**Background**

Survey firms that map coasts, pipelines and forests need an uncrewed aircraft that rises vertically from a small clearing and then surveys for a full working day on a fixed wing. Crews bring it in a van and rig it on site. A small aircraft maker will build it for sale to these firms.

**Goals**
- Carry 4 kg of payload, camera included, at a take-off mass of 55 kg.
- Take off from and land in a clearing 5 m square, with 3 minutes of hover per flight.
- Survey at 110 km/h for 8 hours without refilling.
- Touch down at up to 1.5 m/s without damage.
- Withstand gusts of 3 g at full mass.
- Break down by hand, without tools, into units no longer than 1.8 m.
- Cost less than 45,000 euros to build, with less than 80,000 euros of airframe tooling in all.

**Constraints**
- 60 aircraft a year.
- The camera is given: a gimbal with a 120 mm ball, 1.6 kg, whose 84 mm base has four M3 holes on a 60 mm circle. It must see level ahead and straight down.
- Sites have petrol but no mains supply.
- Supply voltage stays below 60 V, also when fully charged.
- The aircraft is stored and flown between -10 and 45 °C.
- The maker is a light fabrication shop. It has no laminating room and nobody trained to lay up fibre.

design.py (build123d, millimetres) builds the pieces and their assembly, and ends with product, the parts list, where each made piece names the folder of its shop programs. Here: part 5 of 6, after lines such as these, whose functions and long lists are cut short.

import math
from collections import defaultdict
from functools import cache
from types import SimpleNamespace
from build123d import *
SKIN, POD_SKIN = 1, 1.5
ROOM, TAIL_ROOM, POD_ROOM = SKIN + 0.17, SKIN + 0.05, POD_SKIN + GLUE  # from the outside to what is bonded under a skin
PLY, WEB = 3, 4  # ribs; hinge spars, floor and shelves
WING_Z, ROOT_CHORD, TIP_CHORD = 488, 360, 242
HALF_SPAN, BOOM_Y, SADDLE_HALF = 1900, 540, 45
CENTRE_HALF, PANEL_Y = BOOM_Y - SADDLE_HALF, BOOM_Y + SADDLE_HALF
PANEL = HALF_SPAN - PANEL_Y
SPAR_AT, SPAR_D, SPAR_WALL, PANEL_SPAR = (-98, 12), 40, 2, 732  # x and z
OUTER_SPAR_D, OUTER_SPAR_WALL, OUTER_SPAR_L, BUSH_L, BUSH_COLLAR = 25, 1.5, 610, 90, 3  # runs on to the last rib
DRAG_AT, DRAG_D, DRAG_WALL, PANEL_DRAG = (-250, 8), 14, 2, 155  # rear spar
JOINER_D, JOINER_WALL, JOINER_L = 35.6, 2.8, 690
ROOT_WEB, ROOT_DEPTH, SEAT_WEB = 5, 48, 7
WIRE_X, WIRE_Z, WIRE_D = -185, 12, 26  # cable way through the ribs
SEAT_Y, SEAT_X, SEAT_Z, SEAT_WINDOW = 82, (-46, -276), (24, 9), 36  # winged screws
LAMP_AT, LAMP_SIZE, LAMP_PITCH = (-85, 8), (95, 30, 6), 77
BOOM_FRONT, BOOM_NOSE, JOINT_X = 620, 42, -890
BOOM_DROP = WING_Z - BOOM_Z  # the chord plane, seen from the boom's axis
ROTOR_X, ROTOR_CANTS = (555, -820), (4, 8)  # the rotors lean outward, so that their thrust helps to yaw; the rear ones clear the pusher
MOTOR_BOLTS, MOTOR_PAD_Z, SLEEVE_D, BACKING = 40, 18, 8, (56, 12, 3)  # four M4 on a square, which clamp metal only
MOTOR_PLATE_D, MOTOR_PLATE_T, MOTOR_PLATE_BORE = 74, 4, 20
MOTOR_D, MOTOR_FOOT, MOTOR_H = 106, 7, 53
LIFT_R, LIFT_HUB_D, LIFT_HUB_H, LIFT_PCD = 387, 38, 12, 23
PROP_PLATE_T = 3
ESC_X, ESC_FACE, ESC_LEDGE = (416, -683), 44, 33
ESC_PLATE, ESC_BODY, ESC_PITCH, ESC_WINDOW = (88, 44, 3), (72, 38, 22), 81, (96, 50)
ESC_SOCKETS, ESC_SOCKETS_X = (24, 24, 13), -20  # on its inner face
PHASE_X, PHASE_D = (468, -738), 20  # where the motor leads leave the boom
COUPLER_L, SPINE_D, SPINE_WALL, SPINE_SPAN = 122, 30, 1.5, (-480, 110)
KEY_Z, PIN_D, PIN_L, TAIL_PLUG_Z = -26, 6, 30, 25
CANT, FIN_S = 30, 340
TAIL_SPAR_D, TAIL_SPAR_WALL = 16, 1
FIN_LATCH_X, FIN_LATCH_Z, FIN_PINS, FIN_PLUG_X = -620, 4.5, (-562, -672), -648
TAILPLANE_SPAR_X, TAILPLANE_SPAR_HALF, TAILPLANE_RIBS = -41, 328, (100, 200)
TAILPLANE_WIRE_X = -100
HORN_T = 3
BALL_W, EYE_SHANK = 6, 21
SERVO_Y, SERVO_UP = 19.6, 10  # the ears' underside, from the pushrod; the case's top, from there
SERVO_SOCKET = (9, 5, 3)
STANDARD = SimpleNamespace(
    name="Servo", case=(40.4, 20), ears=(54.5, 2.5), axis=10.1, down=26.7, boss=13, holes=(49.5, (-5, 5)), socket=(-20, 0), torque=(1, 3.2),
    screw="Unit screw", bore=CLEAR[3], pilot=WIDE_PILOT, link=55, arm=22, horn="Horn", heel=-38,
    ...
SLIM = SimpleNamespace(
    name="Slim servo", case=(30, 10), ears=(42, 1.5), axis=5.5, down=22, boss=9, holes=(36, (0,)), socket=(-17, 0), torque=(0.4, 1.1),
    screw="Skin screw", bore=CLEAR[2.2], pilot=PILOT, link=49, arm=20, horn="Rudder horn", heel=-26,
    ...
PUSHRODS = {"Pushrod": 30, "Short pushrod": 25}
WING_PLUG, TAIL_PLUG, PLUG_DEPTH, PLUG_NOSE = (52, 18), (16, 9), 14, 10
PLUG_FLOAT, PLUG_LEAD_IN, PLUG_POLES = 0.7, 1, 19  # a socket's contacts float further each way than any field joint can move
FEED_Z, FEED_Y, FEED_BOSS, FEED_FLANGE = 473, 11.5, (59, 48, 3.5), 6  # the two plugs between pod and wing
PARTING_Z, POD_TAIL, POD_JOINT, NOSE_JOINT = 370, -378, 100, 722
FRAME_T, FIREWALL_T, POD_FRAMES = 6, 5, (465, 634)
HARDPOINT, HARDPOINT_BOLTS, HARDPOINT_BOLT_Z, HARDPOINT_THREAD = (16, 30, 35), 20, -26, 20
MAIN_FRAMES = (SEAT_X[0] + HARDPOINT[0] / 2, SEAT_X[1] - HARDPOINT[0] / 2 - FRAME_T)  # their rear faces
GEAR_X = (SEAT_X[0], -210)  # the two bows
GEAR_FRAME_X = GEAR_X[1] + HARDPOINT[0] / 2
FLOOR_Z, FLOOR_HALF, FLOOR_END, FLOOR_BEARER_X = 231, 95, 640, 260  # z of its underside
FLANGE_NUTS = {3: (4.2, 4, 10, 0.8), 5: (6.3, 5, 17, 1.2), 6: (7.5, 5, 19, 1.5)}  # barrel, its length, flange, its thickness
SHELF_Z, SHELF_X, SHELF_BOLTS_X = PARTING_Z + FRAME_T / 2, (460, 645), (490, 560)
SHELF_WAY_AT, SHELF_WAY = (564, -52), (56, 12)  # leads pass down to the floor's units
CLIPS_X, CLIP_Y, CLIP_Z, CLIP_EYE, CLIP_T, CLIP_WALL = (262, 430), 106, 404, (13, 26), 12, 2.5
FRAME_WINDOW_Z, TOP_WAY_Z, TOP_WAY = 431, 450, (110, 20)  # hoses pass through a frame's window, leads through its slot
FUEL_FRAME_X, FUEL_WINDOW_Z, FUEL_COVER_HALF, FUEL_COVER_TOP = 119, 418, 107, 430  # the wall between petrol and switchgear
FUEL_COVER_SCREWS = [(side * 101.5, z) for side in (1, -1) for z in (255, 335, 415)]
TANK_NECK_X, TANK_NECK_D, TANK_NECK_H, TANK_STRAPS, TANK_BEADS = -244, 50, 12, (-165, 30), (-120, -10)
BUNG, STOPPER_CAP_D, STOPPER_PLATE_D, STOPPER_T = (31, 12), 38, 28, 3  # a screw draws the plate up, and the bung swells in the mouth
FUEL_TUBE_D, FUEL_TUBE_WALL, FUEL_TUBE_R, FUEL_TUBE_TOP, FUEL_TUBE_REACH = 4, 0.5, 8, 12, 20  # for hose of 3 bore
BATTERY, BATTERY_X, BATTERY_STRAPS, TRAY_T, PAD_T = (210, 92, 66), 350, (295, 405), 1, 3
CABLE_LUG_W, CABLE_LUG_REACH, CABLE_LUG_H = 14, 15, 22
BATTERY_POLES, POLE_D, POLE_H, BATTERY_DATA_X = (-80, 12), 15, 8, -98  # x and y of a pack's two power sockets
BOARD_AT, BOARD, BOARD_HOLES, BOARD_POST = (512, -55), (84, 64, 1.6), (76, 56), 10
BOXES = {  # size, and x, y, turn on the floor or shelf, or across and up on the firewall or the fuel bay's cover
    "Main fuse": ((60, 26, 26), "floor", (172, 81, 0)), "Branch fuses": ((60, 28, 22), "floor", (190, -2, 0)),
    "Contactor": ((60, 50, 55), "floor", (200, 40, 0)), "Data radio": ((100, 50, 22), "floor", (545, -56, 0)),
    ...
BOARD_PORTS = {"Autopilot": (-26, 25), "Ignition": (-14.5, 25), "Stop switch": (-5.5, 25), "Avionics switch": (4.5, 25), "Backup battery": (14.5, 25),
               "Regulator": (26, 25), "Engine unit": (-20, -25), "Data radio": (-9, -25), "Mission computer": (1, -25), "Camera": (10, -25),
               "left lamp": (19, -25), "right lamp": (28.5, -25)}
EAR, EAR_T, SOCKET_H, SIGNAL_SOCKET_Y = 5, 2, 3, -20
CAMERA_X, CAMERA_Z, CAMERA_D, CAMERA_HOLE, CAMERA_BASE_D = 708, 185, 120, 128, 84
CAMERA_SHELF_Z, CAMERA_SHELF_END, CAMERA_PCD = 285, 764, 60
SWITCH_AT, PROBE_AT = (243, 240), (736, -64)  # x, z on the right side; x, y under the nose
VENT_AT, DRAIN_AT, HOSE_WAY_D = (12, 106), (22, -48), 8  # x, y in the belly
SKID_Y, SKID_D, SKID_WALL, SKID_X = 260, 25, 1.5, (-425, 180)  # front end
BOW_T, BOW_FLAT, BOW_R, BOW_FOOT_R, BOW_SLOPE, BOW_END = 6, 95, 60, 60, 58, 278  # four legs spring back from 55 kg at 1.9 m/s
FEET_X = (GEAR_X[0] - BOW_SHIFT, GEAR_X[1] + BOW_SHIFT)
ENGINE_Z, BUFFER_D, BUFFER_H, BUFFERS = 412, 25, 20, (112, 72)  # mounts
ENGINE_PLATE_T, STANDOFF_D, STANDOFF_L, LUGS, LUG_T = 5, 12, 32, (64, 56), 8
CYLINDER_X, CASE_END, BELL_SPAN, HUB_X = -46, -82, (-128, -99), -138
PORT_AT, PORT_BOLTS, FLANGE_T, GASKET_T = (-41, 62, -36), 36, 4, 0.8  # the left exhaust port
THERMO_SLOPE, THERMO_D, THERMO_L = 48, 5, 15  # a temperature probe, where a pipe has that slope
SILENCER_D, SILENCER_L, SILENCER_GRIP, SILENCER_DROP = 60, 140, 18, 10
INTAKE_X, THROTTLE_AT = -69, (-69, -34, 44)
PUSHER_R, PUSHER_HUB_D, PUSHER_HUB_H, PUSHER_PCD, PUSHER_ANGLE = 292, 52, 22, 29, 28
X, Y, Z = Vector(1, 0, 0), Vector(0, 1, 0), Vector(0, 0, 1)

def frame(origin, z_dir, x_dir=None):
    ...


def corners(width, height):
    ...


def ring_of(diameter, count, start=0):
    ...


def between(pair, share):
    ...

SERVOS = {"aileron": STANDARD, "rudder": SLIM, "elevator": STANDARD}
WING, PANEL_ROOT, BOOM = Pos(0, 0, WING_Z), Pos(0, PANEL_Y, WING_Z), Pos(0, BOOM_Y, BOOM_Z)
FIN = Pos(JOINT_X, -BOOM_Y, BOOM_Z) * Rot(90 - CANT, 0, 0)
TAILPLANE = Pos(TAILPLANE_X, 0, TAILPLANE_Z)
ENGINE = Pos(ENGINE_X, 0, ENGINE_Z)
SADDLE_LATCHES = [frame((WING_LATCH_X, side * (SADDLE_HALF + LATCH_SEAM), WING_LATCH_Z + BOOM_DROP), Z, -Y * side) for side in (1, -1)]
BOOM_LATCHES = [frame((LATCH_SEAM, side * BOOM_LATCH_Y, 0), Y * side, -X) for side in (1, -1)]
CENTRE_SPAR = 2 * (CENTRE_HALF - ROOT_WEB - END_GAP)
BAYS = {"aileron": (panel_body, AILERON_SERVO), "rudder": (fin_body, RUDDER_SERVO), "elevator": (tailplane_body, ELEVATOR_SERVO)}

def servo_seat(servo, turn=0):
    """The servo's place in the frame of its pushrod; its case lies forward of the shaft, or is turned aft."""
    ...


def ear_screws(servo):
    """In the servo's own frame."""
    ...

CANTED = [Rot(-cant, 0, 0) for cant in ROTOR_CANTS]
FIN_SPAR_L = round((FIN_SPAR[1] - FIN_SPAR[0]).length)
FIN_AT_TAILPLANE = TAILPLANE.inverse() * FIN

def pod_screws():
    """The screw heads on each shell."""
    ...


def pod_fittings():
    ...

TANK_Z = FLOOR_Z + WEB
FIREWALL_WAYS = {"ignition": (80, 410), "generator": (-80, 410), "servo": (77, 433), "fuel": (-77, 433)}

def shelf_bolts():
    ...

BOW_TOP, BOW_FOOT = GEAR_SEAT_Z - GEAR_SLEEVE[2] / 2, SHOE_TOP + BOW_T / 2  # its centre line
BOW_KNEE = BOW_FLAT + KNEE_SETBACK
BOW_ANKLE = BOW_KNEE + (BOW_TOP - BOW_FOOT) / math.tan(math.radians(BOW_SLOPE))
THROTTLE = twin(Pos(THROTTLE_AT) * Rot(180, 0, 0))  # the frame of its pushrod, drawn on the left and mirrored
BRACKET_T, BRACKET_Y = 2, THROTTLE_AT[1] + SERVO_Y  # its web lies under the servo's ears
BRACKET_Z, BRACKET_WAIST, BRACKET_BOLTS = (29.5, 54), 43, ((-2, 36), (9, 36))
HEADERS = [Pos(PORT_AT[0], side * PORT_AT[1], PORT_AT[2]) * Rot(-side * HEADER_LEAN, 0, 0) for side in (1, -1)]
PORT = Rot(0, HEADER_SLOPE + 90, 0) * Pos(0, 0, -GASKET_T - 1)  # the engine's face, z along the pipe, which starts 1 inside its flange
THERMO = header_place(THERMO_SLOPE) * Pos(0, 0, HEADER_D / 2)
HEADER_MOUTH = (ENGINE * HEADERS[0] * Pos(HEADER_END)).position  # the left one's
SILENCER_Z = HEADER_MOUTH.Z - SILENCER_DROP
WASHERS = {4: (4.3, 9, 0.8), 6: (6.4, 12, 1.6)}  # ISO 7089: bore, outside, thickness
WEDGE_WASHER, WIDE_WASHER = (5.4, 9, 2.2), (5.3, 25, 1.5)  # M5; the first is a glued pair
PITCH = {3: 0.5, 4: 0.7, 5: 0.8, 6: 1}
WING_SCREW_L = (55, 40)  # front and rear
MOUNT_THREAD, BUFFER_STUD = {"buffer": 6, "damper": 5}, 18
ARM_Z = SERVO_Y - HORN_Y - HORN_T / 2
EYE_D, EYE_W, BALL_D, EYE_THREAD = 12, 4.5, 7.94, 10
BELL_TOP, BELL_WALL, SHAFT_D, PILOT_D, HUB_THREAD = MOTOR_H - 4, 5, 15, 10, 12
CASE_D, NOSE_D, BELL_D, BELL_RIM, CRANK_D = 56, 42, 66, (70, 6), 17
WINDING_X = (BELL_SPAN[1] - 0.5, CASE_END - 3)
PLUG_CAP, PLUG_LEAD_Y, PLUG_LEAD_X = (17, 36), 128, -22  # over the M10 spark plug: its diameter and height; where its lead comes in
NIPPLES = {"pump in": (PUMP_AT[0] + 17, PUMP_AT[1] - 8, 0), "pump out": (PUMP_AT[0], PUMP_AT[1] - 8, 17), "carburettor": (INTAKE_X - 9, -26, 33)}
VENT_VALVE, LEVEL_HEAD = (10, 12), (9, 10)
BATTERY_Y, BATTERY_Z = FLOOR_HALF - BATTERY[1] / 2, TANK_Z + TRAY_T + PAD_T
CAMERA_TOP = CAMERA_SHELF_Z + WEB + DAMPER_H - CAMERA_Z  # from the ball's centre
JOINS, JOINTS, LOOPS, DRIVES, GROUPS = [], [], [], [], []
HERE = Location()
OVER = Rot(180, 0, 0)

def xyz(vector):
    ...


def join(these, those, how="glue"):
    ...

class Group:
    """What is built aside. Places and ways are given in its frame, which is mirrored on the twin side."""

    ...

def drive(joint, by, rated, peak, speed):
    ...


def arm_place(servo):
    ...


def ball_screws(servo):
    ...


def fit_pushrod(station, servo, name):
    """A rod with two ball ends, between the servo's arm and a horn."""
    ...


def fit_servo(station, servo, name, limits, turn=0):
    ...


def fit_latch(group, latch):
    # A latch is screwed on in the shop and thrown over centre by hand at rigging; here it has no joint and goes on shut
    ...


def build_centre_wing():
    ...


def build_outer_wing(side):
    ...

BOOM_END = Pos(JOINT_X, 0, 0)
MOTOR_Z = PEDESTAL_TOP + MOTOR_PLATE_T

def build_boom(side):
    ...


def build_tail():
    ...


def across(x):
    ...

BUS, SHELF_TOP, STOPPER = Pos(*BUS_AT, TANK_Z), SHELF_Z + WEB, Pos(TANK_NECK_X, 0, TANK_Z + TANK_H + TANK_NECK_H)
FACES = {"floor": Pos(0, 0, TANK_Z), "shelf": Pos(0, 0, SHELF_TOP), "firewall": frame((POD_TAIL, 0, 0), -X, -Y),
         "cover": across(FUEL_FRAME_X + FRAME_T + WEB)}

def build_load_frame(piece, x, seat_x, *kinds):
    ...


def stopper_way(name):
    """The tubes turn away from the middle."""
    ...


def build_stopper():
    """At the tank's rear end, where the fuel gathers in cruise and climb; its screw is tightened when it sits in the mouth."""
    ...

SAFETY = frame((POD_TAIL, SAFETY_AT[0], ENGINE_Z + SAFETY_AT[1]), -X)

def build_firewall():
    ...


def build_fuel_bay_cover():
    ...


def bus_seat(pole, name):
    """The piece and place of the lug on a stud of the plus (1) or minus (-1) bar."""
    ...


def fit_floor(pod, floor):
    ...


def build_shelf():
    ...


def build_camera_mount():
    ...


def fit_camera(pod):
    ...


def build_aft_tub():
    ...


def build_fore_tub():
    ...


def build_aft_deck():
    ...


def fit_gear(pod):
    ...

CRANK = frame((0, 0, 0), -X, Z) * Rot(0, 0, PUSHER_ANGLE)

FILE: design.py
def fit_engine(pod):
    engine = pod.seen_from(ENGINE)
    plate = engine.inner("engine plate")
    plate.put("Engine plate", across(STANDOFF_L))
    plate.put("Throttle bracket", HERE, -X * 10)
    plate.bolt("Screw M3x12", [frame((STANDOFF_L - BRACKET_T, y, z), -X) for y, z in BRACKET_BOLTS], BRACKET_T + ENGINE_PLATE_T)
    engine.add(plate, -X * 10)
    mounts = [frame((STANDOFF_L, y, z), -X) for y, z in corners(*BUFFERS)]
    engine.along("Washer M6", mounts, 10)
    engine.screw("Screw M6x12", [mount * Pos(0, 0, WASHERS[6][2]) for mount in mounts])
    pod.along("Engine standoff", [SAFETY], STANDOFF_L)
    pod.along("Wide washer M5", [SAFETY * Pos(0, 0, STANDOFF_L)], 10)
    pod.screw("Screw M5x40", [SAFETY * Pos(0, 0, STANDOFF_L + WIDE_WASHER[2])])
    engine.put("Engine standoff", [frame((0, y, z), X) for y, z in corners(*LUGS)], -X * 10)
    unit = [copy for piece in ("Engine", "Intake", "Fuel pump", "Generator winding") for copy in engine.copies(piece, HERE)]
    unit += engine.copies("Intake stack", Pos(INTAKE_X, 0, 0)) + engine.copies("Plug cap", HERE, OVER)
    throttle = pod.seen_from(ENGINE * THROTTLE, True)
    crank = engine.copies("Crankshaft", CRANK, body="pusher")
    engine.step(unit + crank + throttle.copies("Throttle lever", Pos(-STANDARD.link, 0, 0) * arm_place(STANDARD), body="throttle"), -X * 20)
    engine.screw("Screw M5x55", [frame((-LUG_T, y, z), -X) for y, z in corners(*LUGS)])
    for y, z in corners(*LUGS):
        engine.put("Lock nut M5", frame((STANDOFF_L + ENGINE_PLATE_T, y, z), X), X * 11, -Z * z, Y * 3 * y)
    throttle.step(fit_servo(throttle, STANDARD, "throttle", (-37.5, 37.5), 180), -Z * 40)
    throttle.bolt("Screw M3x10", [servo_seat(STANDARD, 180) * screw for screw in ear_screws(STANDARD)], STANDARD.ears[1] + BRACKET_T)
    throttle.add(fit_pushrod(throttle, STANDARD, "throttle"), -Y * 10)
    for screw, body in zip(ball_screws(STANDARD), ("throttle", "throttle servo")):
        throttle.bolt("Screw M3x14", [screw], BALL_W + HORN_T, body)
    face = CRANK * Pos(0, 0, PUSHER_HUB_H - HUB_X)
    engine.put("Pusher propeller", face * OVER, -X * 30, body="pusher")
    engine.put("Pusher plate", face, -X * 10, body="pusher")
    engine.screw("Screw M5x35", [face * Pos(x, y, PROP_PLATE_T) for x, y in ring_of(PUSHER_PCD, 6, 30)], body="pusher")
    engine.hinge("pusher", "airframe", face, -Z)
    drive("pusher", [unit[0], *crank], 6, 8, 45000)
    headers = []
    for side, header in zip(("left", "right"), HEADERS):
        pipe, seat = engine.inner(f"{side} header", header), PORT * Pos(0, 0, GASKET_T)
        engine.along("Exhaust gasket", [header * PORT], 10)
        headers += pipe.put("Exhaust header", HERE)
        join(headers[-1:], pipe.along("Exhaust flange", [seat], -10) + pipe.along("Exhaust probe", [THERMO], 15), "weld")
        engine.add(pipe, (header * seat).z_axis.direction * 10)
        bolts = [header * seat * Pos(0, end * PORT_BOLTS / 2, FLANGE_T) for end in (1, -1)]
        engine.along("Wedge washer M5", bolts, 10)
        engine.screw("Screw M5x16", [bolt * Pos(0, 0, WEDGE_WASHER[2]) for bolt in bolts])
    mouth = frame((HEADER_MOUTH.X - SILENCER_GRIP, 0, SILENCER_Z), X, -Z)
    join(headers, pod.put("Silencer", mouth, X * 70, -Z * 60), "clamp")


def build_pod():
    pod, fittings = Group("aircraft"), pod_fittings()
    floor = pod.put("Floor", Pos(0, 0, FLOOR_Z))
    fuel_frame, cover_screws_at = pod.put("Fuel bay frame", across(FUEL_FRAME_X), -X * 420), [FACES["cover"] * Pos(y, z) for y, z in FUEL_COVER_SCREWS]
    pod.nuts(fuel_frame, 3, cover_screws_at, WEB + FRAME_T)
    pod.add(build_load_frame("Front main frame", MAIN_FRAMES[0], SEAT_X[0], "wing", "gear"), -X * 280)
    pod.add(build_load_frame("Gear frame", GEAR_FRAME_X, GEAR_X[1], "gear"), -X * 110)
    tank = pod.put("Tank", Pos(0, 0, TANK_Z), -X * 420)
    for strap_copy in pod.copies("Tank strap", *[Pos(x, 0, 0) for x in TANK_STRAPS]):
        pod.steps.append({"put": [strap_copy], "in_place": "tied"})
        join([strap_copy], tank + floor, "tie")  # hook-and-loop straps, here and round the batteries
    pod.add(build_load_frame("Rear main frame", MAIN_FRAMES[1], SEAT_X[1], "wing"), -X * 30)
    frames = ["Front main frame-1", "Rear main frame-1"] + [pod.put(f"Bay frame {k}", across(x), -Z * 150)[0] for k, x in enumerate(POD_FRAMES, 1)]
    longerons = [pod.put("Longeron", Pos(0, 0, PARTING_Z) * turn, Y * side * 40)[0] for side, turn in ((1, HERE), (-1, OVER))]
    join(frames + fuel_frame + ["Gear frame-1"], floor + longerons)
    pod.add(build_firewall(), -X * 40)
    join(["Firewall-1"], longerons)
    fit_floor(pod, floor)
    pod.add(build_fuel_bay_cover(), X * 2, Z * 280)
    pod.screw("Screw M3x12", cover_screws_at)
    tray = pod.put("Battery tray", Pos(BATTERY_X, 0, TANK_Z), Z * 30)
    join(tray, floor + pod.put("Battery pad", Pos(BATTERY_X, 0, TANK_Z + TRAY_T), Z * 30))
    pod.add(build_camera_mount(), X * 20)
    join(["Camera shelf-1"], frames[-1:])
    pod.add(build_shelf(), Z * 20)
    for longeron, side in zip(longerons, (1, -1)):
        screws = [Pos(x, y, SHELF_TOP) for x, y in shelf_bolts() if side * y > 0]
        pod.nuts([longeron], 3, screws, WEB + FRAME_T)
        pod.screw("Screw M3x12", screws)
        join([longeron], pod.put("Loom clip", [Pos(x, side * CLIP_Y, SHELF_Z) * Rot(0, 0, 90 - 90 * side) for x in CLIPS_X], Z * 10))
    for k, at in enumerate(fittings["hatch"]):
        lug = pod.put("Hatch lug", at * Pos(0, 0, -POD_ROOM), Z * 10)
        join(lug, [longerons[k % 2]])
        join(lug, pod.along("Insert M4", [at * Pos(0, 0, -POD_ROOM)], 10), "press")
    lower, upper = pod.put("Lower joint strap", HERE, -Z * 180), pod.put("Upper joint strap", HERE, Z * 140)
    join(lower + upper, longerons)
    pod.add(build_aft_tub(), -Z * 180)
    pod.add(build_fore_tub(), -Z * 180)
    ring = pod.put("Nose ring", HERE, Z * 270)
    pod.add(build_aft_deck(), Z * 140)
    pod.put("Mid deck", HERE, Z * 150)  # held by its screws alone
    pod.add(build_stopper(), Z * 240)
    join(tank, ["Stopper bung-1"], "press")
    join(["Aft tub-1"], ["Gear frame-1"])
    join(["Aft tub-1", "Aft deck-1"], frames[:2] + ["Firewall-1"])
    join(["Aft tub-1", "Aft deck-1", "Fore tub-1"], longerons)
    join(["Fore tub-1"], frames[2:] + fuel_frame + ring + ["Floor bearer-1", "Camera shelf-1"])
    for shell in ("Aft tub", "Fore tub", "Aft deck", "Mid deck"):
        pod.screw("Skin screw", pod_screws()[shell])
    fit_gear(pod)
    fit_engine(pod)
    fit_camera(pod)
    nose = pod.inner("nose")
    join(nose.put("Nose cone", HERE), nose.put("Airspeed probe", fittings["probe"], -Z * 20))
    pod.add(nose, X * 80)
    pod.screw("Skin screw", pod_screws()["Nose cone"])
    batteries = pod.put("Battery", [Pos(BATTERY_X, side * BATTERY_Y, BATTERY_Z) for side in (1, -1)], Z * 200)
    for strap_copy in pod.copies("Battery strap", *[Pos(x, 0, 0) for x in BATTERY_STRAPS]):
        pod.steps.append({"put": [strap_copy], "in_place": "tied"})
        join([strap_copy], batteries + floor, "tie")
    pod.put("Hatch", HERE, Z * 170)
    pod.along("Thumb screw", fittings["hatch"], 12)
    return pod


def rig():
    """The pod, and then what is done by hand in the field."""
    aircraft = build_pod()
    aircraft.add(build_centre_wing(), Z * 30)
    for k, end in enumerate(("Front", "Rear")):
        aircraft.put(f"{end} wing screw", [WING * Pos(SEAT_X[k], side * SEAT_Y, SEAT_Z[k]) * Rot(0, 0, 45) for side in (1, -1)], Z * (WING_SCREW_L[k] + 2))
    booms = [aircraft.seen_from(BOOM, mirrored) for mirrored in (False, True)]
    for side, way, boom in zip(("left", "right"), (Y, -Y), booms):
        aircraft.add(build_boom(side), way * JOINER_L / 2)
        aircraft.add(build_outer_wing(side), way * JOINER_L / 2)
        for latch in SADDLE_LATCHES:
            fit_latch(boom, latch)
    aircraft.add(build_tail(), -X * (SPINE_SPAN[1] + 10))
    for boom in booms:
        for latch in BOOM_LATCHES:
            fit_latch(boom, BOOM_END * latch)
    aircraft.steps.append({"put": aircraft.copies("Fuel", Pos(0, 0, TANK_Z)), "in_place": "poured"})  # through the filler coupling
    return GROUPS + aircraft.steps


RED, DARK_LEAD, HOSE = "red rubber", "black rubber", "black rubber"
BRAID = "stainless steel"  # over the glass-fibre insulation of the exhaust probes' leads
MAIN_D, FEED_D, CONTROLLER_D, MOTOR_LEAD_D, BRANCH_D = 11.5, 9.5, 6.5, 6.2, 5.5  # 35, 25, 10, 8 and 6 mm2 in silicone
LANE, RISER_Z = 6, 440  # between leads that run side by side; where the thin ones turn up to the wing's sockets
CABLES = []  # tied to the frames where they pass; the ties are not drawn


def cable(d, finish, *route):
    """Straight runs between the given corners, with bends of four diameters where there is room."""
    route = [Vector(point) for point in route]
    runs = [b - a for a, b in zip(route, route[1:])]
    wanted = [0, *(4 * d * math.tan(math.radians(a.get_angle(b) / 2)) + 0.1 for a, b in zip(runs, runs[1:])), 0]
    shares = [min(1, 0.99 * run.length / max(a + b, 0.1)) for run, a, b in zip(runs, wanted, wanted[1:])]
    through = [(route[0], runs[0])]
    for k, (corner, before, after) in enumerate(zip(route[1:], runs, runs[1:])):
        reach = wanted[k + 1] * min(shares[k:k + 2])
        through += [(corner - before.normalized() * reach, before), (corner + after.normalized() * reach, after)]
    through.append((route[-1], runs[-1]))
    CABLES.append({"d": d, "finish": finish, "through": [["airframe", xyz(point), xyz(way.normalized())] for point, way in through]})


def level(point, z):
    return Vector(point.X, point.Y, z)


def arch(d, finish, a, b, z):
    cable(d, finish, a, level(a, z), level(b, z), b)


def port(name, end, along=0, aside=0):
    """On one of a unit's sockets."""
    size, on, (x, y, turn) = BOXES[name]
    return (FACES[on] * Pos(x, y, 0) * Rot(0, 0, turn) * Pos(end * size[0] / 4 + along, aside, size[2] + SOCKET_H)).position


def board_port(name):
    return Vector(*BOARD_AT, SHELF_TOP + BOARD_POST + BOARD[2]) + Vector(BOARD_PORTS[name])


def lug_mouth(pole, name):
    return (bus_seat(pole, name)[1] * Pos(0, CABLE_LUG_REACH, CABLE_LUG_H)).position


def firewall_way(name, x, dy=0, dz=0):
    y, z = FIREWALL_WAYS[name]
    return Vector(x, y + dy, z + dz)


def beside_packs(start, z, side, lane):
    """From a socket on the shelf, over its units at z, and aft through the clips on a longeron; the batteries lift out between."""
    y, height = side * (CLIP_Y + LANE * (lane % 2 - 0.5)), CLIP_Z + LANE * (1.5 - lane // 2)
    return [start, level(start, z), Vector(SHELF_X[0] + 25, y, z), Vector(CLIPS_X[1] + 15, y, height), Vector(CLIPS_X[0] - 30, y, height)]


def over_tank(side, lane, end=-70):
    """Aft through the slots of the frames, outboard of the booms' feeds."""
    y, z = side * (28 + LANE * (lane // 2)), TOP_WAY_Z + LANE * (0.5 - lane % 2)
    return [Vector(FUEL_FRAME_X + 60, y, z), Vector(end, y, z)]


def through_shelf(top, z, lane, low, under):
    """From a socket on the shelf, down through its slot to a socket below."""
    slot = Vector(SHELF_WAY_AT[0], SHELF_WAY_AT[1] + 8 * (lane - 2.5), z)
    return [top, level(top, z), slot, level(slot, under), level(low, under), low]


def to_wing(d, finish, side, dx, *route):
    """Up into the pod's socket; then from the wing's plug out to the boom."""
    x, y, wing_z = WIRE_X + dx, side * FEED_Y, WING_Z + WIRE_Z
    cable(d, finish, *route, (x, y, FEED_Z - PLUG_DEPTH))
    cable(d, finish, (x, y, FEED_Z + PLUG_DEPTH), (x, y, wing_z + 16), (x, side * 48, wing_z + 16), (x, side * (SEAT_Y + 4), wing_z + 2), (x, side * 200, wing_z),
          (x, side * (CENTRE_HALF - PLUG_DEPTH), wing_z))


def wire_supply():
    pack = lambda side, x, y, z: Vector(BATTERY_X + x, side * BATTERY_Y + y, BATTERY_Z + BATTERY[2] + z)
    pole = lambda side, sign: pack(side, BATTERY_POLES[0], sign * BATTERY_POLES[1], POLE_H)
    arch(MAIN_D, RED, pole(1, 1), port("Main fuse", 1), 366)
    arch(MAIN_D, RED, port("Main fuse", -1), port("Contactor", 1), 330)
    arch(MAIN_D, RED, port("Contactor", -1, 0, 2), lug_mouth(1, "supply"), 330)
    arch(MAIN_D, RED, pole(1, -1), pole(-1, 1), 366)
    arch(MAIN_D, DARK_LEAD, pole(-1, -1), lug_mouth(-1, "supply"), 366)
    for sign, colour in ((1, RED), (-1, DARK_LEAD)):
        arch(BRANCH_D, colour, lug_mouth(sign, "branch"), port("Branch fuses", -1, -5 * sign), 298 - 6 * sign)
        for name, side, rise in (("left", 1, 172 - 8 * sign), ("right", -1, 222)):
            mouth, y, low = lug_mouth(sign, name), side * FEED_Y + 5.2 * sign, 420 + 7 * sign
            to_wing(FEED_D, colour, side, PLUG_POLES * sign, mouth, level(mouth, 306), (rise, y, 392 - 8 * sign), (rise, y, TOP_WAY_Z), (-55, y, TOP_WAY_Z),
                    (-112, y, low), (WIRE_X + PLUG_POLES * sign, side * FEED_Y, low))
        start, end = port("Branch fuses", 1, -5.5 - 2.5 * sign, -4), port("Generator controller", 1, -4 + 4 * sign)
        slots, way = over_tank(-1, 6 + (sign > 0), -300), lambda x: firewall_way("generator", x, 2.3 * sign, -1)
        cable(4.5, colour, start, level(start, 335), (start.X, slots[0].Y, 395), (start.X, slots[0].Y, slots[0].Z), slots[1], way(-350), way(end.X - 22),
              level(way(end.X - 22), 372), (end.X - 22, end.Y, end.Z), end)
    start = port("Branch fuses", 1, 8, 3)
    cable(4, DARK_LEAD, *beside_packs(port("Regulator", -1), 414, 1, 6), (start.X + 15, 30, 385), level(start, 350), start)
    start, end = port("Branch fuses", 1, -6, 3), port("Servo regulator", 1, -9, -4)
    cable(5, DARK_LEAD, start, level(start, 360), (190, end.Y, end.Z), end)
    coil, sensor, *packs = (port("Contactor", 0, along, SIGNAL_SOCKET_Y) for along in (9, -9, 3, -3))
    for side, socket, z in zip((1, -1), packs, (346, 352)):
        arch(3, DARK_LEAD, pack(side, BATTERY_DATA_X, 0, SOCKET_H), socket, z)
    cable(3, DARK_LEAD, *beside_packs(port("Autopilot", -1, -10, 4), 418, 1, 7), (sensor.X + 20, 60, 385), level(sensor, 360), sensor)
    stop, avionics = pod_fittings()["switches"]
    tab = lambda x, y, depth=18: (stop * Pos(x, y, -depth)).position
    for x, end, z in ((-3, coil, 312), (0, port("Branch fuses", 1, 8, -3), 300)):
        cable(2, DARK_LEAD, tab(x, 2), tab(x, 2, 24), (x + 240, -99, z), (x + 240, end.Y - 12, z), level(end, z), end)
    cable(3, DARK_LEAD, *beside_packs(board_port("Stop switch"), 424, -1, 6), (CLIPS_X[0] - 30, -102, 340), (SWITCH_AT[0] + 3, -104, 275), tab(3, 4))
    inside = (avionics * Pos(0, 0, -18)).position
    cable(4, DARK_LEAD, *through_shelf(board_port("Avionics switch"), 412, 4, inside, 352)[:4], (inside.X, 60, inside.Z), inside)


def wire_avionics():
    for a, b, z in ((port("Regulator", 1), board_port("Regulator"), 430), (port("Autopilot", -1, 0, -4), board_port("Autopilot"), 414),
                    (port("Engine unit", -1, -8, 4), board_port("Engine unit"), 414), (port("Satellite receiver", -1), port("Autopilot", 1, 0, 4), 416),
                    (port("Engine unit", 1, 6), port("Autopilot", 1, 0, -4), 424), (port("Mission computer", 1), port("Data radio", 1, -10), 290)):
        arch(3, DARK_LEAD, a, b, z)
    for lane, top, z, low, under in ((0, board_port("Data radio"), 408, port("Data radio", -1), 330),
                                     (1, board_port("Mission computer"), 419, port("Mission computer", -1), 338),
                                     (3, board_port("Backup battery"), 420, port("Backup battery", -1), 345),
                                     (5, port("Autopilot", 1, -10, -4), 418, port("Mission computer", -1, 10), 325)):
        cable(3.5, DARK_LEAD, *through_shelf(top, z, lane, low, under))
    signals, backup = port("Servo regulator", 1, 0, 4), port("Servo regulator", 1, 9, -4)
    cable(4, DARK_LEAD, *beside_packs(port("Autopilot", -1, 0, 4), 423, 1, 4), signals + X * 35, signals)
    slot, source = Vector(SHELF_WAY_AT[0], SHELF_WAY_AT[1] - 4, 340), port("Backup battery", 1)
    cable(5, DARK_LEAD, source, level(source, 340), *beside_packs(slot, 448, 1, 5), backup + X * 35, backup)
    camera, supply, video = Vector(CAMERA_X, 0, CAMERA_Z + CAMERA_TOP), board_port("Camera"), port("Mission computer", 1, 8)
    cable(3.5, DARK_LEAD, camera - Y * 4, level(camera - Y * 4, 345), (665, -30, 426), level(supply, 426), supply)
    arch(3.5, DARK_LEAD, camera + Y * 4, video, 335)
    for side, at in zip((1, -1), pod_fittings()["antennas"]):
        foot, socket = (at * Pos(0, 0, -9)).position, port("Data radio", 1, 4 * side + 8)
        cable(2.5, DARK_LEAD, foot, (566, side * 97, 230), (socket.X, side * 94, 318 + 4 * side), level(socket, 318 + 4 * side), socket)
    for shift in (X * 2, X * -2):  # pitot and static pressure
        mast, sensor = (pod_fittings()["probe"] * Pos(0, 0, 12)).position, port("Autopilot", 1, 9)
        cable(3.5, "white rubber", *[Vector(point) + shift for point in (mast, level(mast, 245), (746, -68, 275), (736, -70, 320), (680, -45, 436),
              level(sensor, 436), sensor)])


def servo_socket(servo, turn=0):
    return (servo_seat(servo, turn) * Pos(*servo.socket, SERVO_UP + SERVO_SOCKET[2])).position


def servo_lead(bay):
    """A turn of slack, so that the cover comes off with the servo plugged in, and the servo's socket."""
    x, y, z = servo_socket(SERVOS[bay])
    loop = [(x, y - 30, z - 4), (x + 22, y - 30, z - 4), (x + 22, y - 52, z - 2), (x, y - 52, z), (x, y, z)]
    return [tuple((BAYS[bay][1] * Pos(point)).position) for point in loop]


def on_engine(*local):
    return (ENGINE * Pos(*local)).position


def wire_engine():
    for side, header in zip((1, -1), HEADERS):
        start, y = port("Ignition", -side, -4 * side), side * PLUG_LEAD_Y
        cable(5, DARK_LEAD, start, start - X * 15, *([(start.X - 15, y, 350)] if side > 0 else [(start.X - 15, 0, 364), (start.X - 8, -95, 364)]),
              on_engine(12, y, 0), on_engine(PLUG_LEAD_X, y, 0))
        name, probe = "ignition" if side > 0 else "generator", ENGINE * header * THERMO
        cable(1.5, BRAID, *beside_packs(port("Engine unit", -1, 6, 4 * side), 440 + side, side, 3), *over_tank(side, 5, -300),
              firewall_way(name, -350, 0, -4), firewall_way(name, -390, 0, -4), (-390, side * 101, 385), (-412, side * 101, 330),
              *[(probe * Pos(x, 0, THERMO_L + out)).position for x, out in ((-40, -8), (-10, 5), (0, 5), (0, 0))])
    start, winding = port("Generator controller", -1), on_engine(WINDING_X[1] - 5, 0, 3 - BELL_D / 2)
    cable(6, DARK_LEAD, start, start - X * 24, (start.X - 60, 0, 348), level(winding, 348), winding)
    start = port("Ignition", 1, 6)
    cable(2.5, DARK_LEAD, start, start - X * 28, (start.X - 60, 14, 355), on_engine(CASE_END - 1.5, 14, -44), on_engine(CASE_END - 1.5, 7, -19.8))  # timing sensor
    end, way = port("Generator controller", 1, 11), lambda x: firewall_way("generator", x, 0, 3)
    cable(3, DARK_LEAD, *beside_packs(port("Engine unit", -1, 0, -4), 434, -1, 2), *over_tank(-1, 4, -300), way(-350), way(end.X - 24),
          level(way(end.X - 24), 372), end - X * 24, end)
    start, socket = port("Servo regulator", -1, 11, 4), Group("throttle", ENGINE * THROTTLE, True).point(servo_socket(STANDARD, 180))
    cable(3, DARK_LEAD, start, (FUEL_FRAME_X + 60, start.Y, start.Z), *over_tank(1, 7, -300), firewall_way("servo", -350), firewall_way("servo", -412),
          on_engine(12, 20, 62), on_engine(5, -48, 58), socket - Y * 22, socket)
    end, way = port("Ignition", -1, 3, 4), lambda x: firewall_way("ignition", x, 0, 1)
    cable(3, DARK_LEAD, *beside_packs(board_port("Ignition"), 434, 1, 2), *over_tank(1, 6, -300), way(-350), way(-413), level(way(-413), 365), end - X * 10, end)
    socket = (STOPPER * stopper_way("level") * Pos(0, 0, STOPPER_T + LEVEL_HEAD[1])).position
    cable(2.5, DARK_LEAD, *beside_packs(port("Engine unit", -1, 0, 4), 444, -1, 4), *over_tank(-1, 3), (-110, -52, 436), (-225, -52, 436),
          level(socket, 442), socket)


def lay_hoses():
    """Fuel hoses, 3 bore. Vent and drain run down the front legs, and end outboard of the exhaust and below it."""
    # The clips on the barbs are not drawn
    feed, filler, vent = ((STOPPER * stopper_way(name) * Pos(0, FUEL_TUBE_REACH, FUEL_TUBE_TOP)).position for name in ("feed", "filler", "vent"))
    pump_in, pump_out, carburettor = (on_engine(nipple) for nipple in NIPPLES.values())
    cable(5, HOSE, feed, feed - Y * 22, (-305, feed.Y - 22, feed.Z), firewall_way("fuel", -350), firewall_way("fuel", -402), pump_in + X * 12, pump_in)
    cable(5, HOSE, pump_out, level(pump_out, carburettor.Z + 4), (carburettor.X, pump_out.Y, carburettor.Z + 2), carburettor)
    barb = (pod_fittings()["filler"] * Pos(0, 0, -28)).position
    cable(5, HOSE, filler, filler + Y * 34, barb - Y * 30, barb)
    beside = (BOW_T / 2 + 2.5) / math.sin(math.radians(BOW_SLOPE))  # each lies on its leg's left face, clear of the edges
    leg = lambda side: [(FEET_X[0], side * between((BOW_KNEE, BOW_ANKLE), share) + beside, between((BOW_TOP, BOW_FOOT), share))
                        for share in (0.2, 0.8)]
    vent_way, drain_way = (lambda depth, outlet=outlet: (outlet * Pos(0, 0, depth)).position for outlet in pod_fittings()["outlets"])
    cable(5, HOSE, vent, vent + Y * 52, (-195, 88, 408), (VENT_AT[0], 88, 408), (VENT_AT[0], 102, 380), vent_way(-12), vent_way(18), *leg(1))
    cable(5, HOSE, drain_way(-POD_SKIN), drain_way(18), *leg(-1))


def wire_wing(sign, name):
    """Rotor commands, lamp and servos, as far as the boom; each comes in to its socket from the side."""
    riser = lambda dx, y, z: [(-125, sign * y, z), (WIRE_X + dx, sign * y, z), (WIRE_X + dx, sign * FEED_Y, z)]
    to_wing(3.5, DARK_LEAD, sign, 7, *beside_packs(port("Autopilot", -1, 10, 4 * sign), 428, sign, 0), *over_tank(sign, 0), *riser(7, 36, RISER_Z + 4))
    to_wing(2.5, DARK_LEAD, sign, 1, *beside_packs(board_port(f"{name} lamp"), 452 + 2 * sign, sign, 1), *over_tank(sign, 1), *riser(1, 33, RISER_Z))
    start, slots = port("Servo regulator", -1, 8 + 3 * sign, -4), over_tank(1, 2 + (sign < 0), -70 if sign > 0 else -85)
    crossing = [] if sign > 0 else [(-105, 0, TOP_WAY_Z + 4)]
    to_wing(5, DARK_LEAD, sign, -6, start, (slots[0].X, start.Y, start.Z), *slots, *crossing, *riser(-6, 44, RISER_Z))


def wire_boom(side):
    boom = Group(side, BOOM, side == "right")
    lead = lambda d, finish, *route: cable(d, finish, *[boom.point(*point) for point in route])
    back, z, socket_y = PLUG_DEPTH - SADDLE_HALF, WIRE_Z + BOOM_DROP, ESC_BODY[2] - ESC_LEDGE + ESC_SOCKETS[2] / 2
    for way, esc, hole, rotor, canted, lanes in zip((1, -1), ESC_X, PHASE_X, ROTOR_X, CANTED, ((-9, -1, 6), (7, -9, -1))):
        near, far = (esc + way * (ESC_SOCKETS_X + end * ESC_SOCKETS[0] / 2) for end in (-1, 1))
        for (d, finish, dx, dz), y in zip(((CONTROLLER_D, RED, PLUG_POLES - 2 + 3.3 * way, 7), (CONTROLLER_D, DARK_LEAD, 2 - PLUG_POLES + 3.3 * way, -7),
                                           (2, "white rubber", 7 * way, 0)), lanes):
            slack = [(WIRE_X + way * (130 + 60 * k), y, 20 * (-1) ** k) for k in range(4)]  # lets the controller out of its window
            lead(d, finish, (WIRE_X + dx, back, z), (WIRE_X + dx, y, z), (WIRE_X + way * 62, y, 20), *slack, (near - way * 70, y, dz), (near, socket_y, dz))
        for y, up in ((-3.2, 0), (3.2, 0), (0, 5.4)):  # three in a bundle, which fans out under the bell
            x = hole + way * (1.8 - up)
            rise = ((x, y, up - 8), (x, y, MOTOR_Z + 3.5 + up / 2), (rotor - way * MOTOR_PLATE_D / 2, 2 * y, MOTOR_Z + 3.5))
            lead(MOTOR_LEAD_D, DARK_LEAD, (far, socket_y + y, up - 8), *[tuple((canted * Pos(point)).position) for point in rise])
    lead(4, DARK_LEAD, (WIRE_X, back, z - 5), (WIRE_X, -back, z - 5))
    lead(4, DARK_LEAD, (WIRE_X, back, z), (WIRE_X, 16, z), (-235, 16, 14), (-742, 16, 14), (-758, 0, TAIL_PLUG_Z), (JOINT_X + PLUG_DEPTH, 0, TAIL_PLUG_Z))

def wire_tips(side):
    """Outer wing and tail."""
    lead = lambda group, d, finish, *route: cable(d, finish, *[group.point(*point) for point in route])
    wing, fin, right = Group(side, PANEL_ROOT, side == "right"), Group(side, FIN, side == "left"), side == "right"
    lead(wing, 3, DARK_LEAD, (WIRE_X, PLUG_DEPTH, WIRE_Z), (-180, 735, WIRE_Z), *servo_lead("aileron"))
    to_lamp = ((WIRE_X + 10, PLUG_DEPTH, WIRE_Z), (-160, 740, WIRE_Z), (-142, 790, 20), (-142, 880, 18), (-158, 910, 11), (-133, 1262, 9),
               (LAMP_AT[0], 1285, LAMP_AT[1]), (LAMP_AT[0], PANEL, LAMP_AT[1]))
    for finish, shift in ((RED, Z), (DARK_LEAD, -Z)):
        lead(wing, 1.8, finish, *[Vector(point) + shift for point in to_lamp])
    to_elevator = [(-466, 72, 0), (-490, 140, 3), (-535, 210, 2), (FIN_PLUG_X + 2, 270, 0), (FIN_PLUG_X, FIN_S - PLUG_DEPTH, 0)]
    for k, ends in enumerate([servo_lead("rudder")] + ([to_elevator] if right else [])):
        y = 21.3 + 3.4 * k
        lead(fin, 3, DARK_LEAD, (-PLUG_DEPTH, 21.6, 12.5), (-80, 21.6, 12.5), (-200, y + 3, 0), (-300, y, -12), (-486, y, -12), (-502 + 4 * k, 26, 0),
             (-502 + 4 * k, 48, 0), *ends)
    if right:
        top = [tuple((FIN_AT_TAILPLANE * Pos(FIN_PLUG_X, FIN_S + s, 0)).position) for s in (PLUG_DEPTH, 30)]
        lead(Group(side, TAILPLANE), 3, DARK_LEAD, *top, (TAILPLANE_WIRE_X, -290, 0), (TAILPLANE_WIRE_X + 15, -90, 0), *servo_lead("elevator"))


def wire():
    wire_supply()
    wire_avionics()
    wire_engine()
    lay_hoses()
    for sign, side in ((1, "left"), (-1, "right")):
        wire_wing(sign, side)
        wire_boom(side)
        wire_tips(side)
    return CABLES


# ================================================================ the product
# The pod is of PET, which petrol does not attack, and is bonded with fuel-proof methacrylate. The paint is a two-pack polyurethane.
GREY, BLACK, DARK, CARBON = "#b4b8be paint", "#141416 paint", "#3a3c40 paint", "#1c1c1e plastic"
TUBE, SHEET, SPRING_BAR = "aluminium 6061-T6", "aluminium 5052-H32", "aluminium 7075-T6"
POD_SHEET, LAMINATE, BRASS = "PET", "phenolic laminate", "brass C260"
LIFT_MOTOR = "brushless outrunner motor 106 x 53, 140 rpm/V, 48 V, 5.5 kW peak"
ENGINE_UNIT = "two-stroke petrol flat twin engine 70 cc, 4.7 kW, with starter motor-generator 48 V 1 kW"
SERVO_UNIT = "servo 40 x 20, steel gears, magnetic encoder, 7.4 V, 3.2 N m, with arm"
SLIM_UNIT = "slim wing servo 30 x 10, steel gears, magnetic encoder, 7.4 V, 1.1 N m, with arm"
GIMBAL = "camera gimbal 120 mm, direct-drive pan and tilt motors, slip ring, day and thermal camera, 12 V 20 W"
ENGINE_MOUNT, DAMPER = "rubber buffer mount 25 x 20 M6, stud 18 mm and tapped hole", "rubber buffer mount 14 x 14 M3, two tapped holes, soft"
BALL_END, HINGE_POINT = "ball link M3, 21 long, bore 3", "pinned hinge point 4 x 30, barbed legs"
STUD_FUSE = "stud-mount fuse 250 A 58 V, with its insulating bush"
LATCH, TIP_LAMP = "toggle latch 40 x 15, wire bail, stainless steel, 200 N", "LED position lamp, 4 LEDs, 12 V 3 W"


def made(material, finish, **more):
    return {"material": material, "finish": finish, **more}


def formed(material="PC", finish=GREY):
    return made(material, finish)


def printed(finish="black plastic"):
    return made("PA12", finish)


def plywood(finish="plywood"):
    return made("plywood", finish)


def bought(name, material, finish, grams, **more):
    return {"bought": name, "material": material, "finish": finish, "grams": grams, **more}


def tapped(d, at, way, depth, pitch=None):
    return {"male": False, "d": d, "pitch": pitch or PITCH[d], "from": xyz(at), "to": xyz(Vector(at) + way * depth)}


def stud(d, length, pitch=None):
    return {**tapped(d, (0, 0, 0), -Z, length, pitch), "male": True}


def carbon_tube(d, wall, length):
    return bought(f"carbon tube {d} x {d - 2 * wall:g} x {length:g}, roll-wrapped", "carbon fibre", CARBON, round(math.pi * (d - wall) * wall * length * 0.00155))


def flange_nut(d, grams):
    _, length, flange, thickness = FLANGE_NUTS[d]
    return bought(f"bond-in nut M{d}, knurled barrel {length} long, flange {flange}", "zinc steel", "zinc steel", grams,
                  threads=[tapped(d, (0, 0, thickness), -Z, length + thickness)])


ARM_THREAD, SLIM_ARM_THREAD = (tapped(3, (servo.arm, 0, ARM_Z), Z, HORN_T) for servo in (STANDARD, SLIM))
PORT_THREADS = [header * PORT * Pos(0, end * PORT_BOLTS / 2, 0) for header in HEADERS for end in (1, -1)]
PIECES = {
    "Centre top skin": formed(),
    "Centre bottom skin": formed(),
    "Panel top skin left": formed(),
    "Panel top skin right": formed(),
    "Panel bottom skin left": formed(),
    "Panel bottom skin right": formed(),
    "Aileron top skin left": formed(),
    "Aileron top skin right": formed(),
    "Aileron bottom skin left": formed(),
    "Aileron bottom skin right": formed(),
    "Fin outer skin left": formed(),
    "Fin outer skin right": formed(),
    "Fin inner skin left": formed(),
    "Fin inner skin right": formed(),
    "Rudder outer skin left": formed(),
    "Rudder outer skin right": formed(),
    "Rudder inner skin left": formed(),
    "Rudder inner skin right": formed(),
    "Tailplane top skin": formed(),
    "Tailplane bottom skin": formed(),
    "Elevator top skin": formed(),
    "Elevator bottom skin": formed(),
    "Aft tub": formed(POD_SHEET),
    "Fore tub": formed(POD_SHEET),
    "Aft deck": formed(POD_SHEET),
    "Hatch": formed(POD_SHEET),
    "Mid deck": formed(POD_SHEET),
    "Lower joint strap": formed(POD_SHEET, BLACK),
    "Nose ring": formed(POD_SHEET, BLACK),
    "Centre nose strip": made("PC", "clear"),
    "Panel nose strip left": made("PC", "clear"),
    "Panel nose strip right": made("PC", "clear"),
    "Scoop": printed(GREY),
    "Root rib": printed(GREY),
    "Root rib mirrored": printed(GREY),
    "Seat rib": printed(GREY),
    "Tip rib left": printed(GREY),
    "Tip rib right": printed(GREY),
    "Wing fillet left": printed(GREY),
    "Wing fillet right": printed(GREY),
    "Pedestal": printed(GREY),
    "Boom nose": printed(GREY),
    "Boom coupler left": printed(GREY),
    "Boom coupler right": printed(GREY),
    "Fin frame left": printed(GREY),
    "Fin frame right": printed(GREY),
    "Tail ring": printed(GREY),
    "Tail corner left": printed(GREY),
    "Tail corner right": printed(GREY),
    "Nose cone": printed(GREY),
    "Controller housing": printed(GREY),
    "Aileron servo frame left": printed(),
    "Aileron servo cover left": printed(GREY),
    "Aileron servo frame right": printed(),
    "Aileron servo cover right": printed(GREY),
    "Rudder servo frame left": printed(),
    "Rudder servo cover left": printed(GREY),
    "Rudder servo frame right": printed(),
    "Rudder servo cover right": printed(GREY),
    "Elevator servo frame": printed(),
    "Elevator servo cover": printed(GREY),
    "Upper joint strap": printed(),
    "Hatch lug": printed(),
    "Bus block": printed(),
    "Bus cover": printed(),
    "Skid shoe": printed(),
    "Spar bush": printed(),
    "Hinge block": printed(),
    "Loom clip": printed(),
    "Wing plug holder": printed(),
    "Pod socket holder": printed(),
    "Wing rib": plywood(),
    "Tailplane rib": plywood(),
    "Front main frame": plywood(),
    "Rear main frame": plywood(),
    "Gear frame": plywood(),
    "Longeron": plywood(),
    "Floor": plywood(),
    "Floor bearer": plywood(),
    "Fuel bay frame": plywood(),
    "Fuel bay cover": plywood(),
    "Avionics shelf": plywood(),
    "Camera shelf": plywood(),
    "Aileron horn cheek": plywood(),
    "Rudder horn cheek": plywood(),
    "Elevator horn cheek": plywood(),
    "Panel rib 2": plywood(),
    "Panel rib 3": plywood(),
    "Panel rib 4": plywood(GREY),
    "Panel rib 5": plywood(),
    "Panel rib 6": plywood(),
    "Panel rib 7": plywood(GREY),
    "Aileron rib 1": plywood(GREY),
    "Rudder rib 1": plywood(GREY),
    "Bay frame 1": plywood(),
    "Aileron rib 2": plywood(GREY),
    "Rudder rib 2": plywood(GREY),
    "Bay frame 2": plywood(),
    "Aileron false spar": plywood("dark grey paint"),
    "Aileron spar": plywood(GREY),
    "Rudder spar": plywood(GREY),
    "Tailplane false spar": plywood(GREY),
    "Elevator spar": plywood(GREY),
    "Elevator rib": plywood(GREY),
    "Boom tube left": made(LAMINATE, GREY),
    "Boom tube right": made(LAMINATE, GREY),
    "Gear bow": made(SPRING_BAR, BLACK),
    "Motor backing": made(TUBE, "aluminium"),
    "Motor plate": made(TUBE, "aluminium"),
    "Engine standoff": made(TUBE, BLACK),
    "Lift propeller plate": made(TUBE, BLACK),
    "Pusher plate": made(TUBE, "aluminium"),
    "Engine plate": made(TUBE, BLACK),
    "Hardpoint": made(TUBE, "aluminium", threads=[tapped(6, (0, 0, 0), -Z, HARDPOINT_THREAD)]),
    **{servo.horn: made(TUBE, BLACK, threads=[tapped(3, (0, -HORN_T / 2, -servo.arm), Y, HORN_T)]) for servo in (STANDARD, SLIM)},
    "Camera plate": made(SHEET, "aluminium"),
    "Battery tray": made(SHEET, "aluminium"),
    "Throttle bracket": made(SHEET, BLACK),
    "Belly shield": made(SHEET, "aluminium"),
    "Heat shield": made(SHEET, "aluminium"),
    "Silencer hanger": made(SHEET, "aluminium"),
    "Exhaust flange": made("stainless steel 304", "blackened steel"),
    "Exhaust header": made("stainless steel 304", "blackened steel"),
    "Bus bar": made("copper", "copper"),
    "Firewall": made(LAMINATE, "black plastic"),
    "Tank": made("HDPE", "white plastic"),
    "Stopper cap": made(TUBE, "aluminium"),
    "Stopper plate": made(TUBE, "aluminium", threads=[tapped(4, (0, 0, STOPPER_T), -Z, STOPPER_T)]),
    "Stopper bung": made("rubber NBR", "black rubber"),
    "Stopper tube": made(BRASS, "brass"),
    "Dip tube": made(BRASS, "brass"),
    "Power board": made("FR4", "green plastic"),
    "Lift motor stator": bought(LIFT_MOTOR, "aluminium", BLACK, 520, threads=[tapped(4, (x, y, 0), Z, 9) for x, y in corners(MOTOR_BOLTS, MOTOR_BOLTS)]),
    "Lift motor rotor": bought(LIFT_MOTOR, "aluminium", BLACK, 455, threads=[tapped(4, (x, y, MOTOR_H), -Z, HUB_THREAD) for x, y in ring_of(LIFT_PCD, 4, 45)]),
    "Lift propeller cw": bought("carbon propeller 30.5 x 12 inch, cw", "carbon fibre", CARBON, 140),
    "Lift propeller ccw": bought("carbon propeller 30.5 x 12 inch, ccw", "carbon fibre", CARBON, 140),
    "Motor controller": bought("brushless motor controller 14S 150 A, potted, IP67, with heat sink and keyed sockets", "aluminium", BLACK, 240),
    "Engine": bought(ENGINE_UNIT, "aluminium", "#26262a paint", 1830, threads=[tapped(5, bolt.position, -bolt.z_axis.direction, 12) for bolt in PORT_THREADS]),
    "Intake": bought(ENGINE_UNIT, "aluminium", "#767a80 paint", 90),
    "Intake stack": bought(ENGINE_UNIT, "aluminium", "chrome", 20),
    "Fuel pump": bought(ENGINE_UNIT, "aluminium", "aluminium", 14),
    "Plug cap": bought(ENGINE_UNIT, "stainless steel", "stainless steel", 28),
    "Generator winding": bought(ENGINE_UNIT, "copper", "copper", 480),
    "Crankshaft": bought(ENGINE_UNIT, "steel", "stainless steel", 690, threads=[tapped(5, (x, y, -HUB_X), -Z, HUB_THREAD + 1) for x,
                         y in ring_of(PUSHER_PCD, 6, 30)]),
    "Throttle lever": bought(ENGINE_UNIT, "steel", "zinc steel", 10, threads=[ARM_THREAD]),
    "Pusher propeller": bought("carbon propeller 23 x 15 inch, three blades", "carbon fibre", CARBON, 230),
    "Silencer": bought("canister silencer for 70 cc, with a PTFE coupler and its clamp for each of two 20 mm headers", "stainless steel", "stainless steel", 255),
    "Silencer ring": bought("silicone mounting ring for a 60 mm canister, 68 mm hole, groove 3, good to 300 C", "silicone", "red rubber", 13),
    "Exhaust probe": bought("exhaust temperature probe, type K, in a weld-in boss", "stainless steel", "blackened steel", 3.8),
    "Damper plate": bought(DAMPER, "zinc steel", "zinc steel", 1.4, threads=[tapped(3, (0, 0, 0), Z, MOUNT_THREAD["damper"])]),
    "Damper rubber": bought(DAMPER, "rubber CR", "black rubber", 2),
    "Buffer plate": bought(ENGINE_MOUNT, "zinc steel", "zinc steel", 8.4, threads=[tapped(6, (0, 0, BUFFER_H), -Z, MOUNT_THREAD["buffer"])]),
    "Buffer rubber": bought(ENGINE_MOUNT, "rubber CR", "black rubber", 8.8),
    "Buffer stud": bought(ENGINE_MOUNT, "zinc steel", "zinc steel", 11.3, threads=[stud(6, BUFFER_STUD)]),
    "Exhaust gasket": bought("exhaust gasket, 18 bore, 1 thick, good to 550 C", "expanded graphite", "dark grey paint", 2),
    "Filler coupling": bought("self-sealing fuel coupling, bulkhead M12, FKM seals", "stainless steel", "stainless steel", 14, threads=[stud(12, 18, 0.75)]),
    "Vent grommet": bought("rubber grommet for an 8 mm hole, groove 1.5", "rubber NBR", "black rubber", 0.3),
    "Pickup hose": bought("petrol hose 3.6 x 6, FKM, 135 long", "rubber FKM", "black rubber", 4.5),
    "Pickup": bought("clunk pickup 12 x 22 with felt filter, barb 4, for petrol", "brass", "brass", 14),
    "Vent valve": bought("float vent valve 10 x 12 for 4 mm tube, for petrol", "brass", "brass", 4),
    "Level probe": bought("capacitive fuel level probe 6 x 180, 5 V, with socket", "aluminium", "aluminium", 14),
    "Fuel": bought("petrol with 2% two-stroke oil, 10.8 litres", "petrol", "clear", 8000),
    "Tank strap": bought("hook-and-loop strap 20 x 800", "fabric", "black fabric", 15, flexible=True),
    "Battery strap": bought("hook-and-loop strap 20 x 650", "fabric", "black fabric", 12, flexible=True),
    "Battery pad": bought("self-adhesive foam pad 210 x 188 x 3", "foam", "black foam", 12),
    "Firewall grommet": bought("rubber grommet for a 14 mm hole, groove 5", "rubber NBR", "black rubber", 1),
    "Boom grommet": bought("rubber grommet for a 20 mm hole, groove 3.5", "rubber EPDM", "black rubber", 1.2),
    "Battery": bought("lithium-polymer battery 6S 22.2 V 22 Ah 25C, with balancer, protection, thermistor, data socket and two keyed sockets", "lithium polymer",
                      "blue plastic", 2650),
    "Main fuse": bought("fuse 500 A 58 V in its holder", "aluminium", BLACK, 90),
    "Boom fuse": bought(STUD_FUSE, "copper", "black plastic", 22),
    "Fuse bush": bought(STUD_FUSE, "phenolic laminate", "black plastic", 0.5),
    "Power lug": bought("tube cable lug M6, 90 degrees, for 25 to 35 mm2, tinned", "copper", "tin", 15),
    "Fuse lug": bought("tube cable lug M8, 90 degrees, for 25 mm2, tinned", "copper", "tin", 13),
    "Branch lug": bought("tube cable lug M6, 90 degrees, for 6 mm2, tinned", "copper", "tin", 6),
    "Branch fuses": bought("fuses 30 A, 10 A and 5 A, 58 V, in a sealed block with a minus rail", "aluminium", BLACK, 55),
    "Contactor": bought("sealed contactor 500 A 60 V with precharge, current and voltage sensor, fused coil 48 V", "aluminium", BLACK, 380),
    "Data radio": bought("data and video radio 12 V 8 W, two antenna ports", "aluminium", BLACK, 160),
    "Mission computer": bought("mission computer 12 V 15 W", "aluminium", BLACK, 260),
    "Backup battery": bought("lithium-ion battery 3S 11.1 V 7 Ah in a hard case, with protection, thermistor and two fused sockets", "aluminium", BLACK, 350),
    "Autopilot": bought("autopilot with inertial, pressure and airspeed sensors, 5 V 3 W", "aluminium", BLACK, 110),
    "Regulator": bought("regulator 15-55 V to 12.6 V 10 A", "aluminium", BLACK, 100),
    "Servo regulator": bought("servo regulator, two inputs 9-55 V, to 7.4 V 30 A, six fused outputs", "aluminium", BLACK, 130),
    "Engine unit": bought("engine management unit 12 V 4 W, with inputs for speed, temperatures and fuel level", "aluminium", BLACK, 73),
    "Satellite receiver": bought("satellite receiver with patch antenna and compass, 5 V 1 W", "aluminium", BLACK, 60),
    "Ignition": bought("twin ignition module 12 V 6 W, potted", "aluminium", BLACK, 95),
    "Generator controller": bought("starter-generator controller 48 V 21 A, potted", "aluminium", BLACK, 210),
    "Camera base": bought(GIMBAL, "aluminium", DARK, 330, threads=[tapped(3, (x, y, CAMERA_TOP), -Z, 9) for x, y in ring_of(CAMERA_PCD, 4, 45)]),
    "Camera yoke": bought(GIMBAL, "aluminium", DARK, 420),
    "Camera ball": bought(GIMBAL, "aluminium", DARK, 850),
    "Servo case": bought(SERVO_UNIT, "aluminium", "black plastic", 62),
    "Servo arm": bought(SERVO_UNIT, "aluminium", "aluminium", 5, threads=[ARM_THREAD]),
    "Slim servo case": bought(SLIM_UNIT, "aluminium", "black plastic", 25),
    "Slim servo arm": bought(SLIM_UNIT, "aluminium", "aluminium", 3, threads=[SLIM_ARM_THREAD]),
    "Rod end": bought(BALL_END, "zinc steel", "blackened steel", 4.5, threads=[tapped(3, (0, 0, -EYE_SHANK), Z, EYE_THREAD)]),
    "Rod end ball": bought(BALL_END, "bearing steel", "chrome", 1.5),
    **{name: {"bought": f"ROD M3x{length}"} for name, length in PUSHRODS.items()},
    "Jam nut": {"bought": "ISO4032 M3"},
    "Hinge fork": bought(HINGE_POINT, "PA6", "white plastic", 0.4),
    "Hinge eye": bought(HINGE_POINT, "PA6", "white plastic", 0.3),
    "Latch base": bought(LATCH, "stainless steel", "stainless steel", 1.8),
    "Latch lever": bought(LATCH, "stainless steel", "stainless steel", 2.5),
    "Latch bail": bought(LATCH, "stainless steel", "stainless steel", 1.1),
    "Latch catch": bought("catch plate for toggle latch 40, stainless steel", "stainless steel", "stainless steel", 1.1),
    "Wing plug": bought("keyed blind-mate plug, 2 poles 250 A and 14 pins 10 A", "PA6", "black plastic", 38),
    "Wing socket": bought("keyed blind-mate socket, floating contacts, 2 poles 250 A and 14 pins 10 A", "PA6", "black plastic", 34),
    "Tail plug": bought("keyed blind-mate plug, 6 poles 5 A", "PA6", "black plastic", 3),
    "Tail socket": bought("keyed blind-mate socket, floating contacts, 6 poles 5 A", "PA6", "black plastic", 3),
    "Lamp bezel": bought(TIP_LAMP, "aluminium", BLACK, 32),
    "Green lens": bought(TIP_LAMP, "PC", "#19c878 plastic", 6),
    "Red lens": bought(TIP_LAMP, "PC", "#d8281e plastic", 6),
    "Antenna": bought("whip antenna 2.4 GHz on a spring base, with M6 bulkhead socket", "ABS", "black plastic", 35, threads=[stud(6, 9, 0.75)]),
    "Antenna nut": bought("thin panel nut M6x0.75, hexagon 8, 2 thick, brass", "brass", "brass", 0.5, threads=[tapped(6, (0, 0, 0), Z, 2, 0.75)]),
    "Switch": bought("latching switch, two poles 60 V 5 A, M12, square bezel, IP67", "stainless steel", "stainless steel", 12, threads=[stud(12, 18, 0.75)]),
    "Panel nut": bought("thin panel nut M12x0.75, hexagon 14, 2 thick, brass", "brass", "brass", 1, threads=[tapped(12, (0, 0, 0), Z, 2, 0.75)]),
    "Airspeed probe": bought("pitot-static probe on a blade mast", "aluminium", BLACK, 7),
    "Wing joiner": bought("carbon tube 35.6 x 30 x 690, ground", "carbon fibre", CARBON, 330),
    "Centre spar": carbon_tube(SPAR_D, SPAR_WALL, CENTRE_SPAR),
    "Panel spar": carbon_tube(SPAR_D, SPAR_WALL, PANEL_SPAR - ROOT_WEB),
    "Outer spar": carbon_tube(OUTER_SPAR_D, OUTER_SPAR_WALL, OUTER_SPAR_L),
    "Centre drag spar": carbon_tube(DRAG_D, DRAG_WALL, CENTRE_SPAR),
    "Panel drag spar": carbon_tube(DRAG_D, DRAG_WALL, PANEL_DRAG - ROOT_WEB),
    "Fin spar": carbon_tube(TAIL_SPAR_D, TAIL_SPAR_WALL, FIN_SPAR_L),
    "Tail spine": carbon_tube(SPINE_D, SPINE_WALL, SPINE_SPAN[1] - SPINE_SPAN[0]),
    "Tailplane spar": carbon_tube(TAIL_SPAR_D, TAIL_SPAR_WALL, 2 * TAILPLANE_SPAR_HALF),
    "Skid": carbon_tube(SKID_D, SKID_WALL, SKID_X[1] - SKID_X[0]),
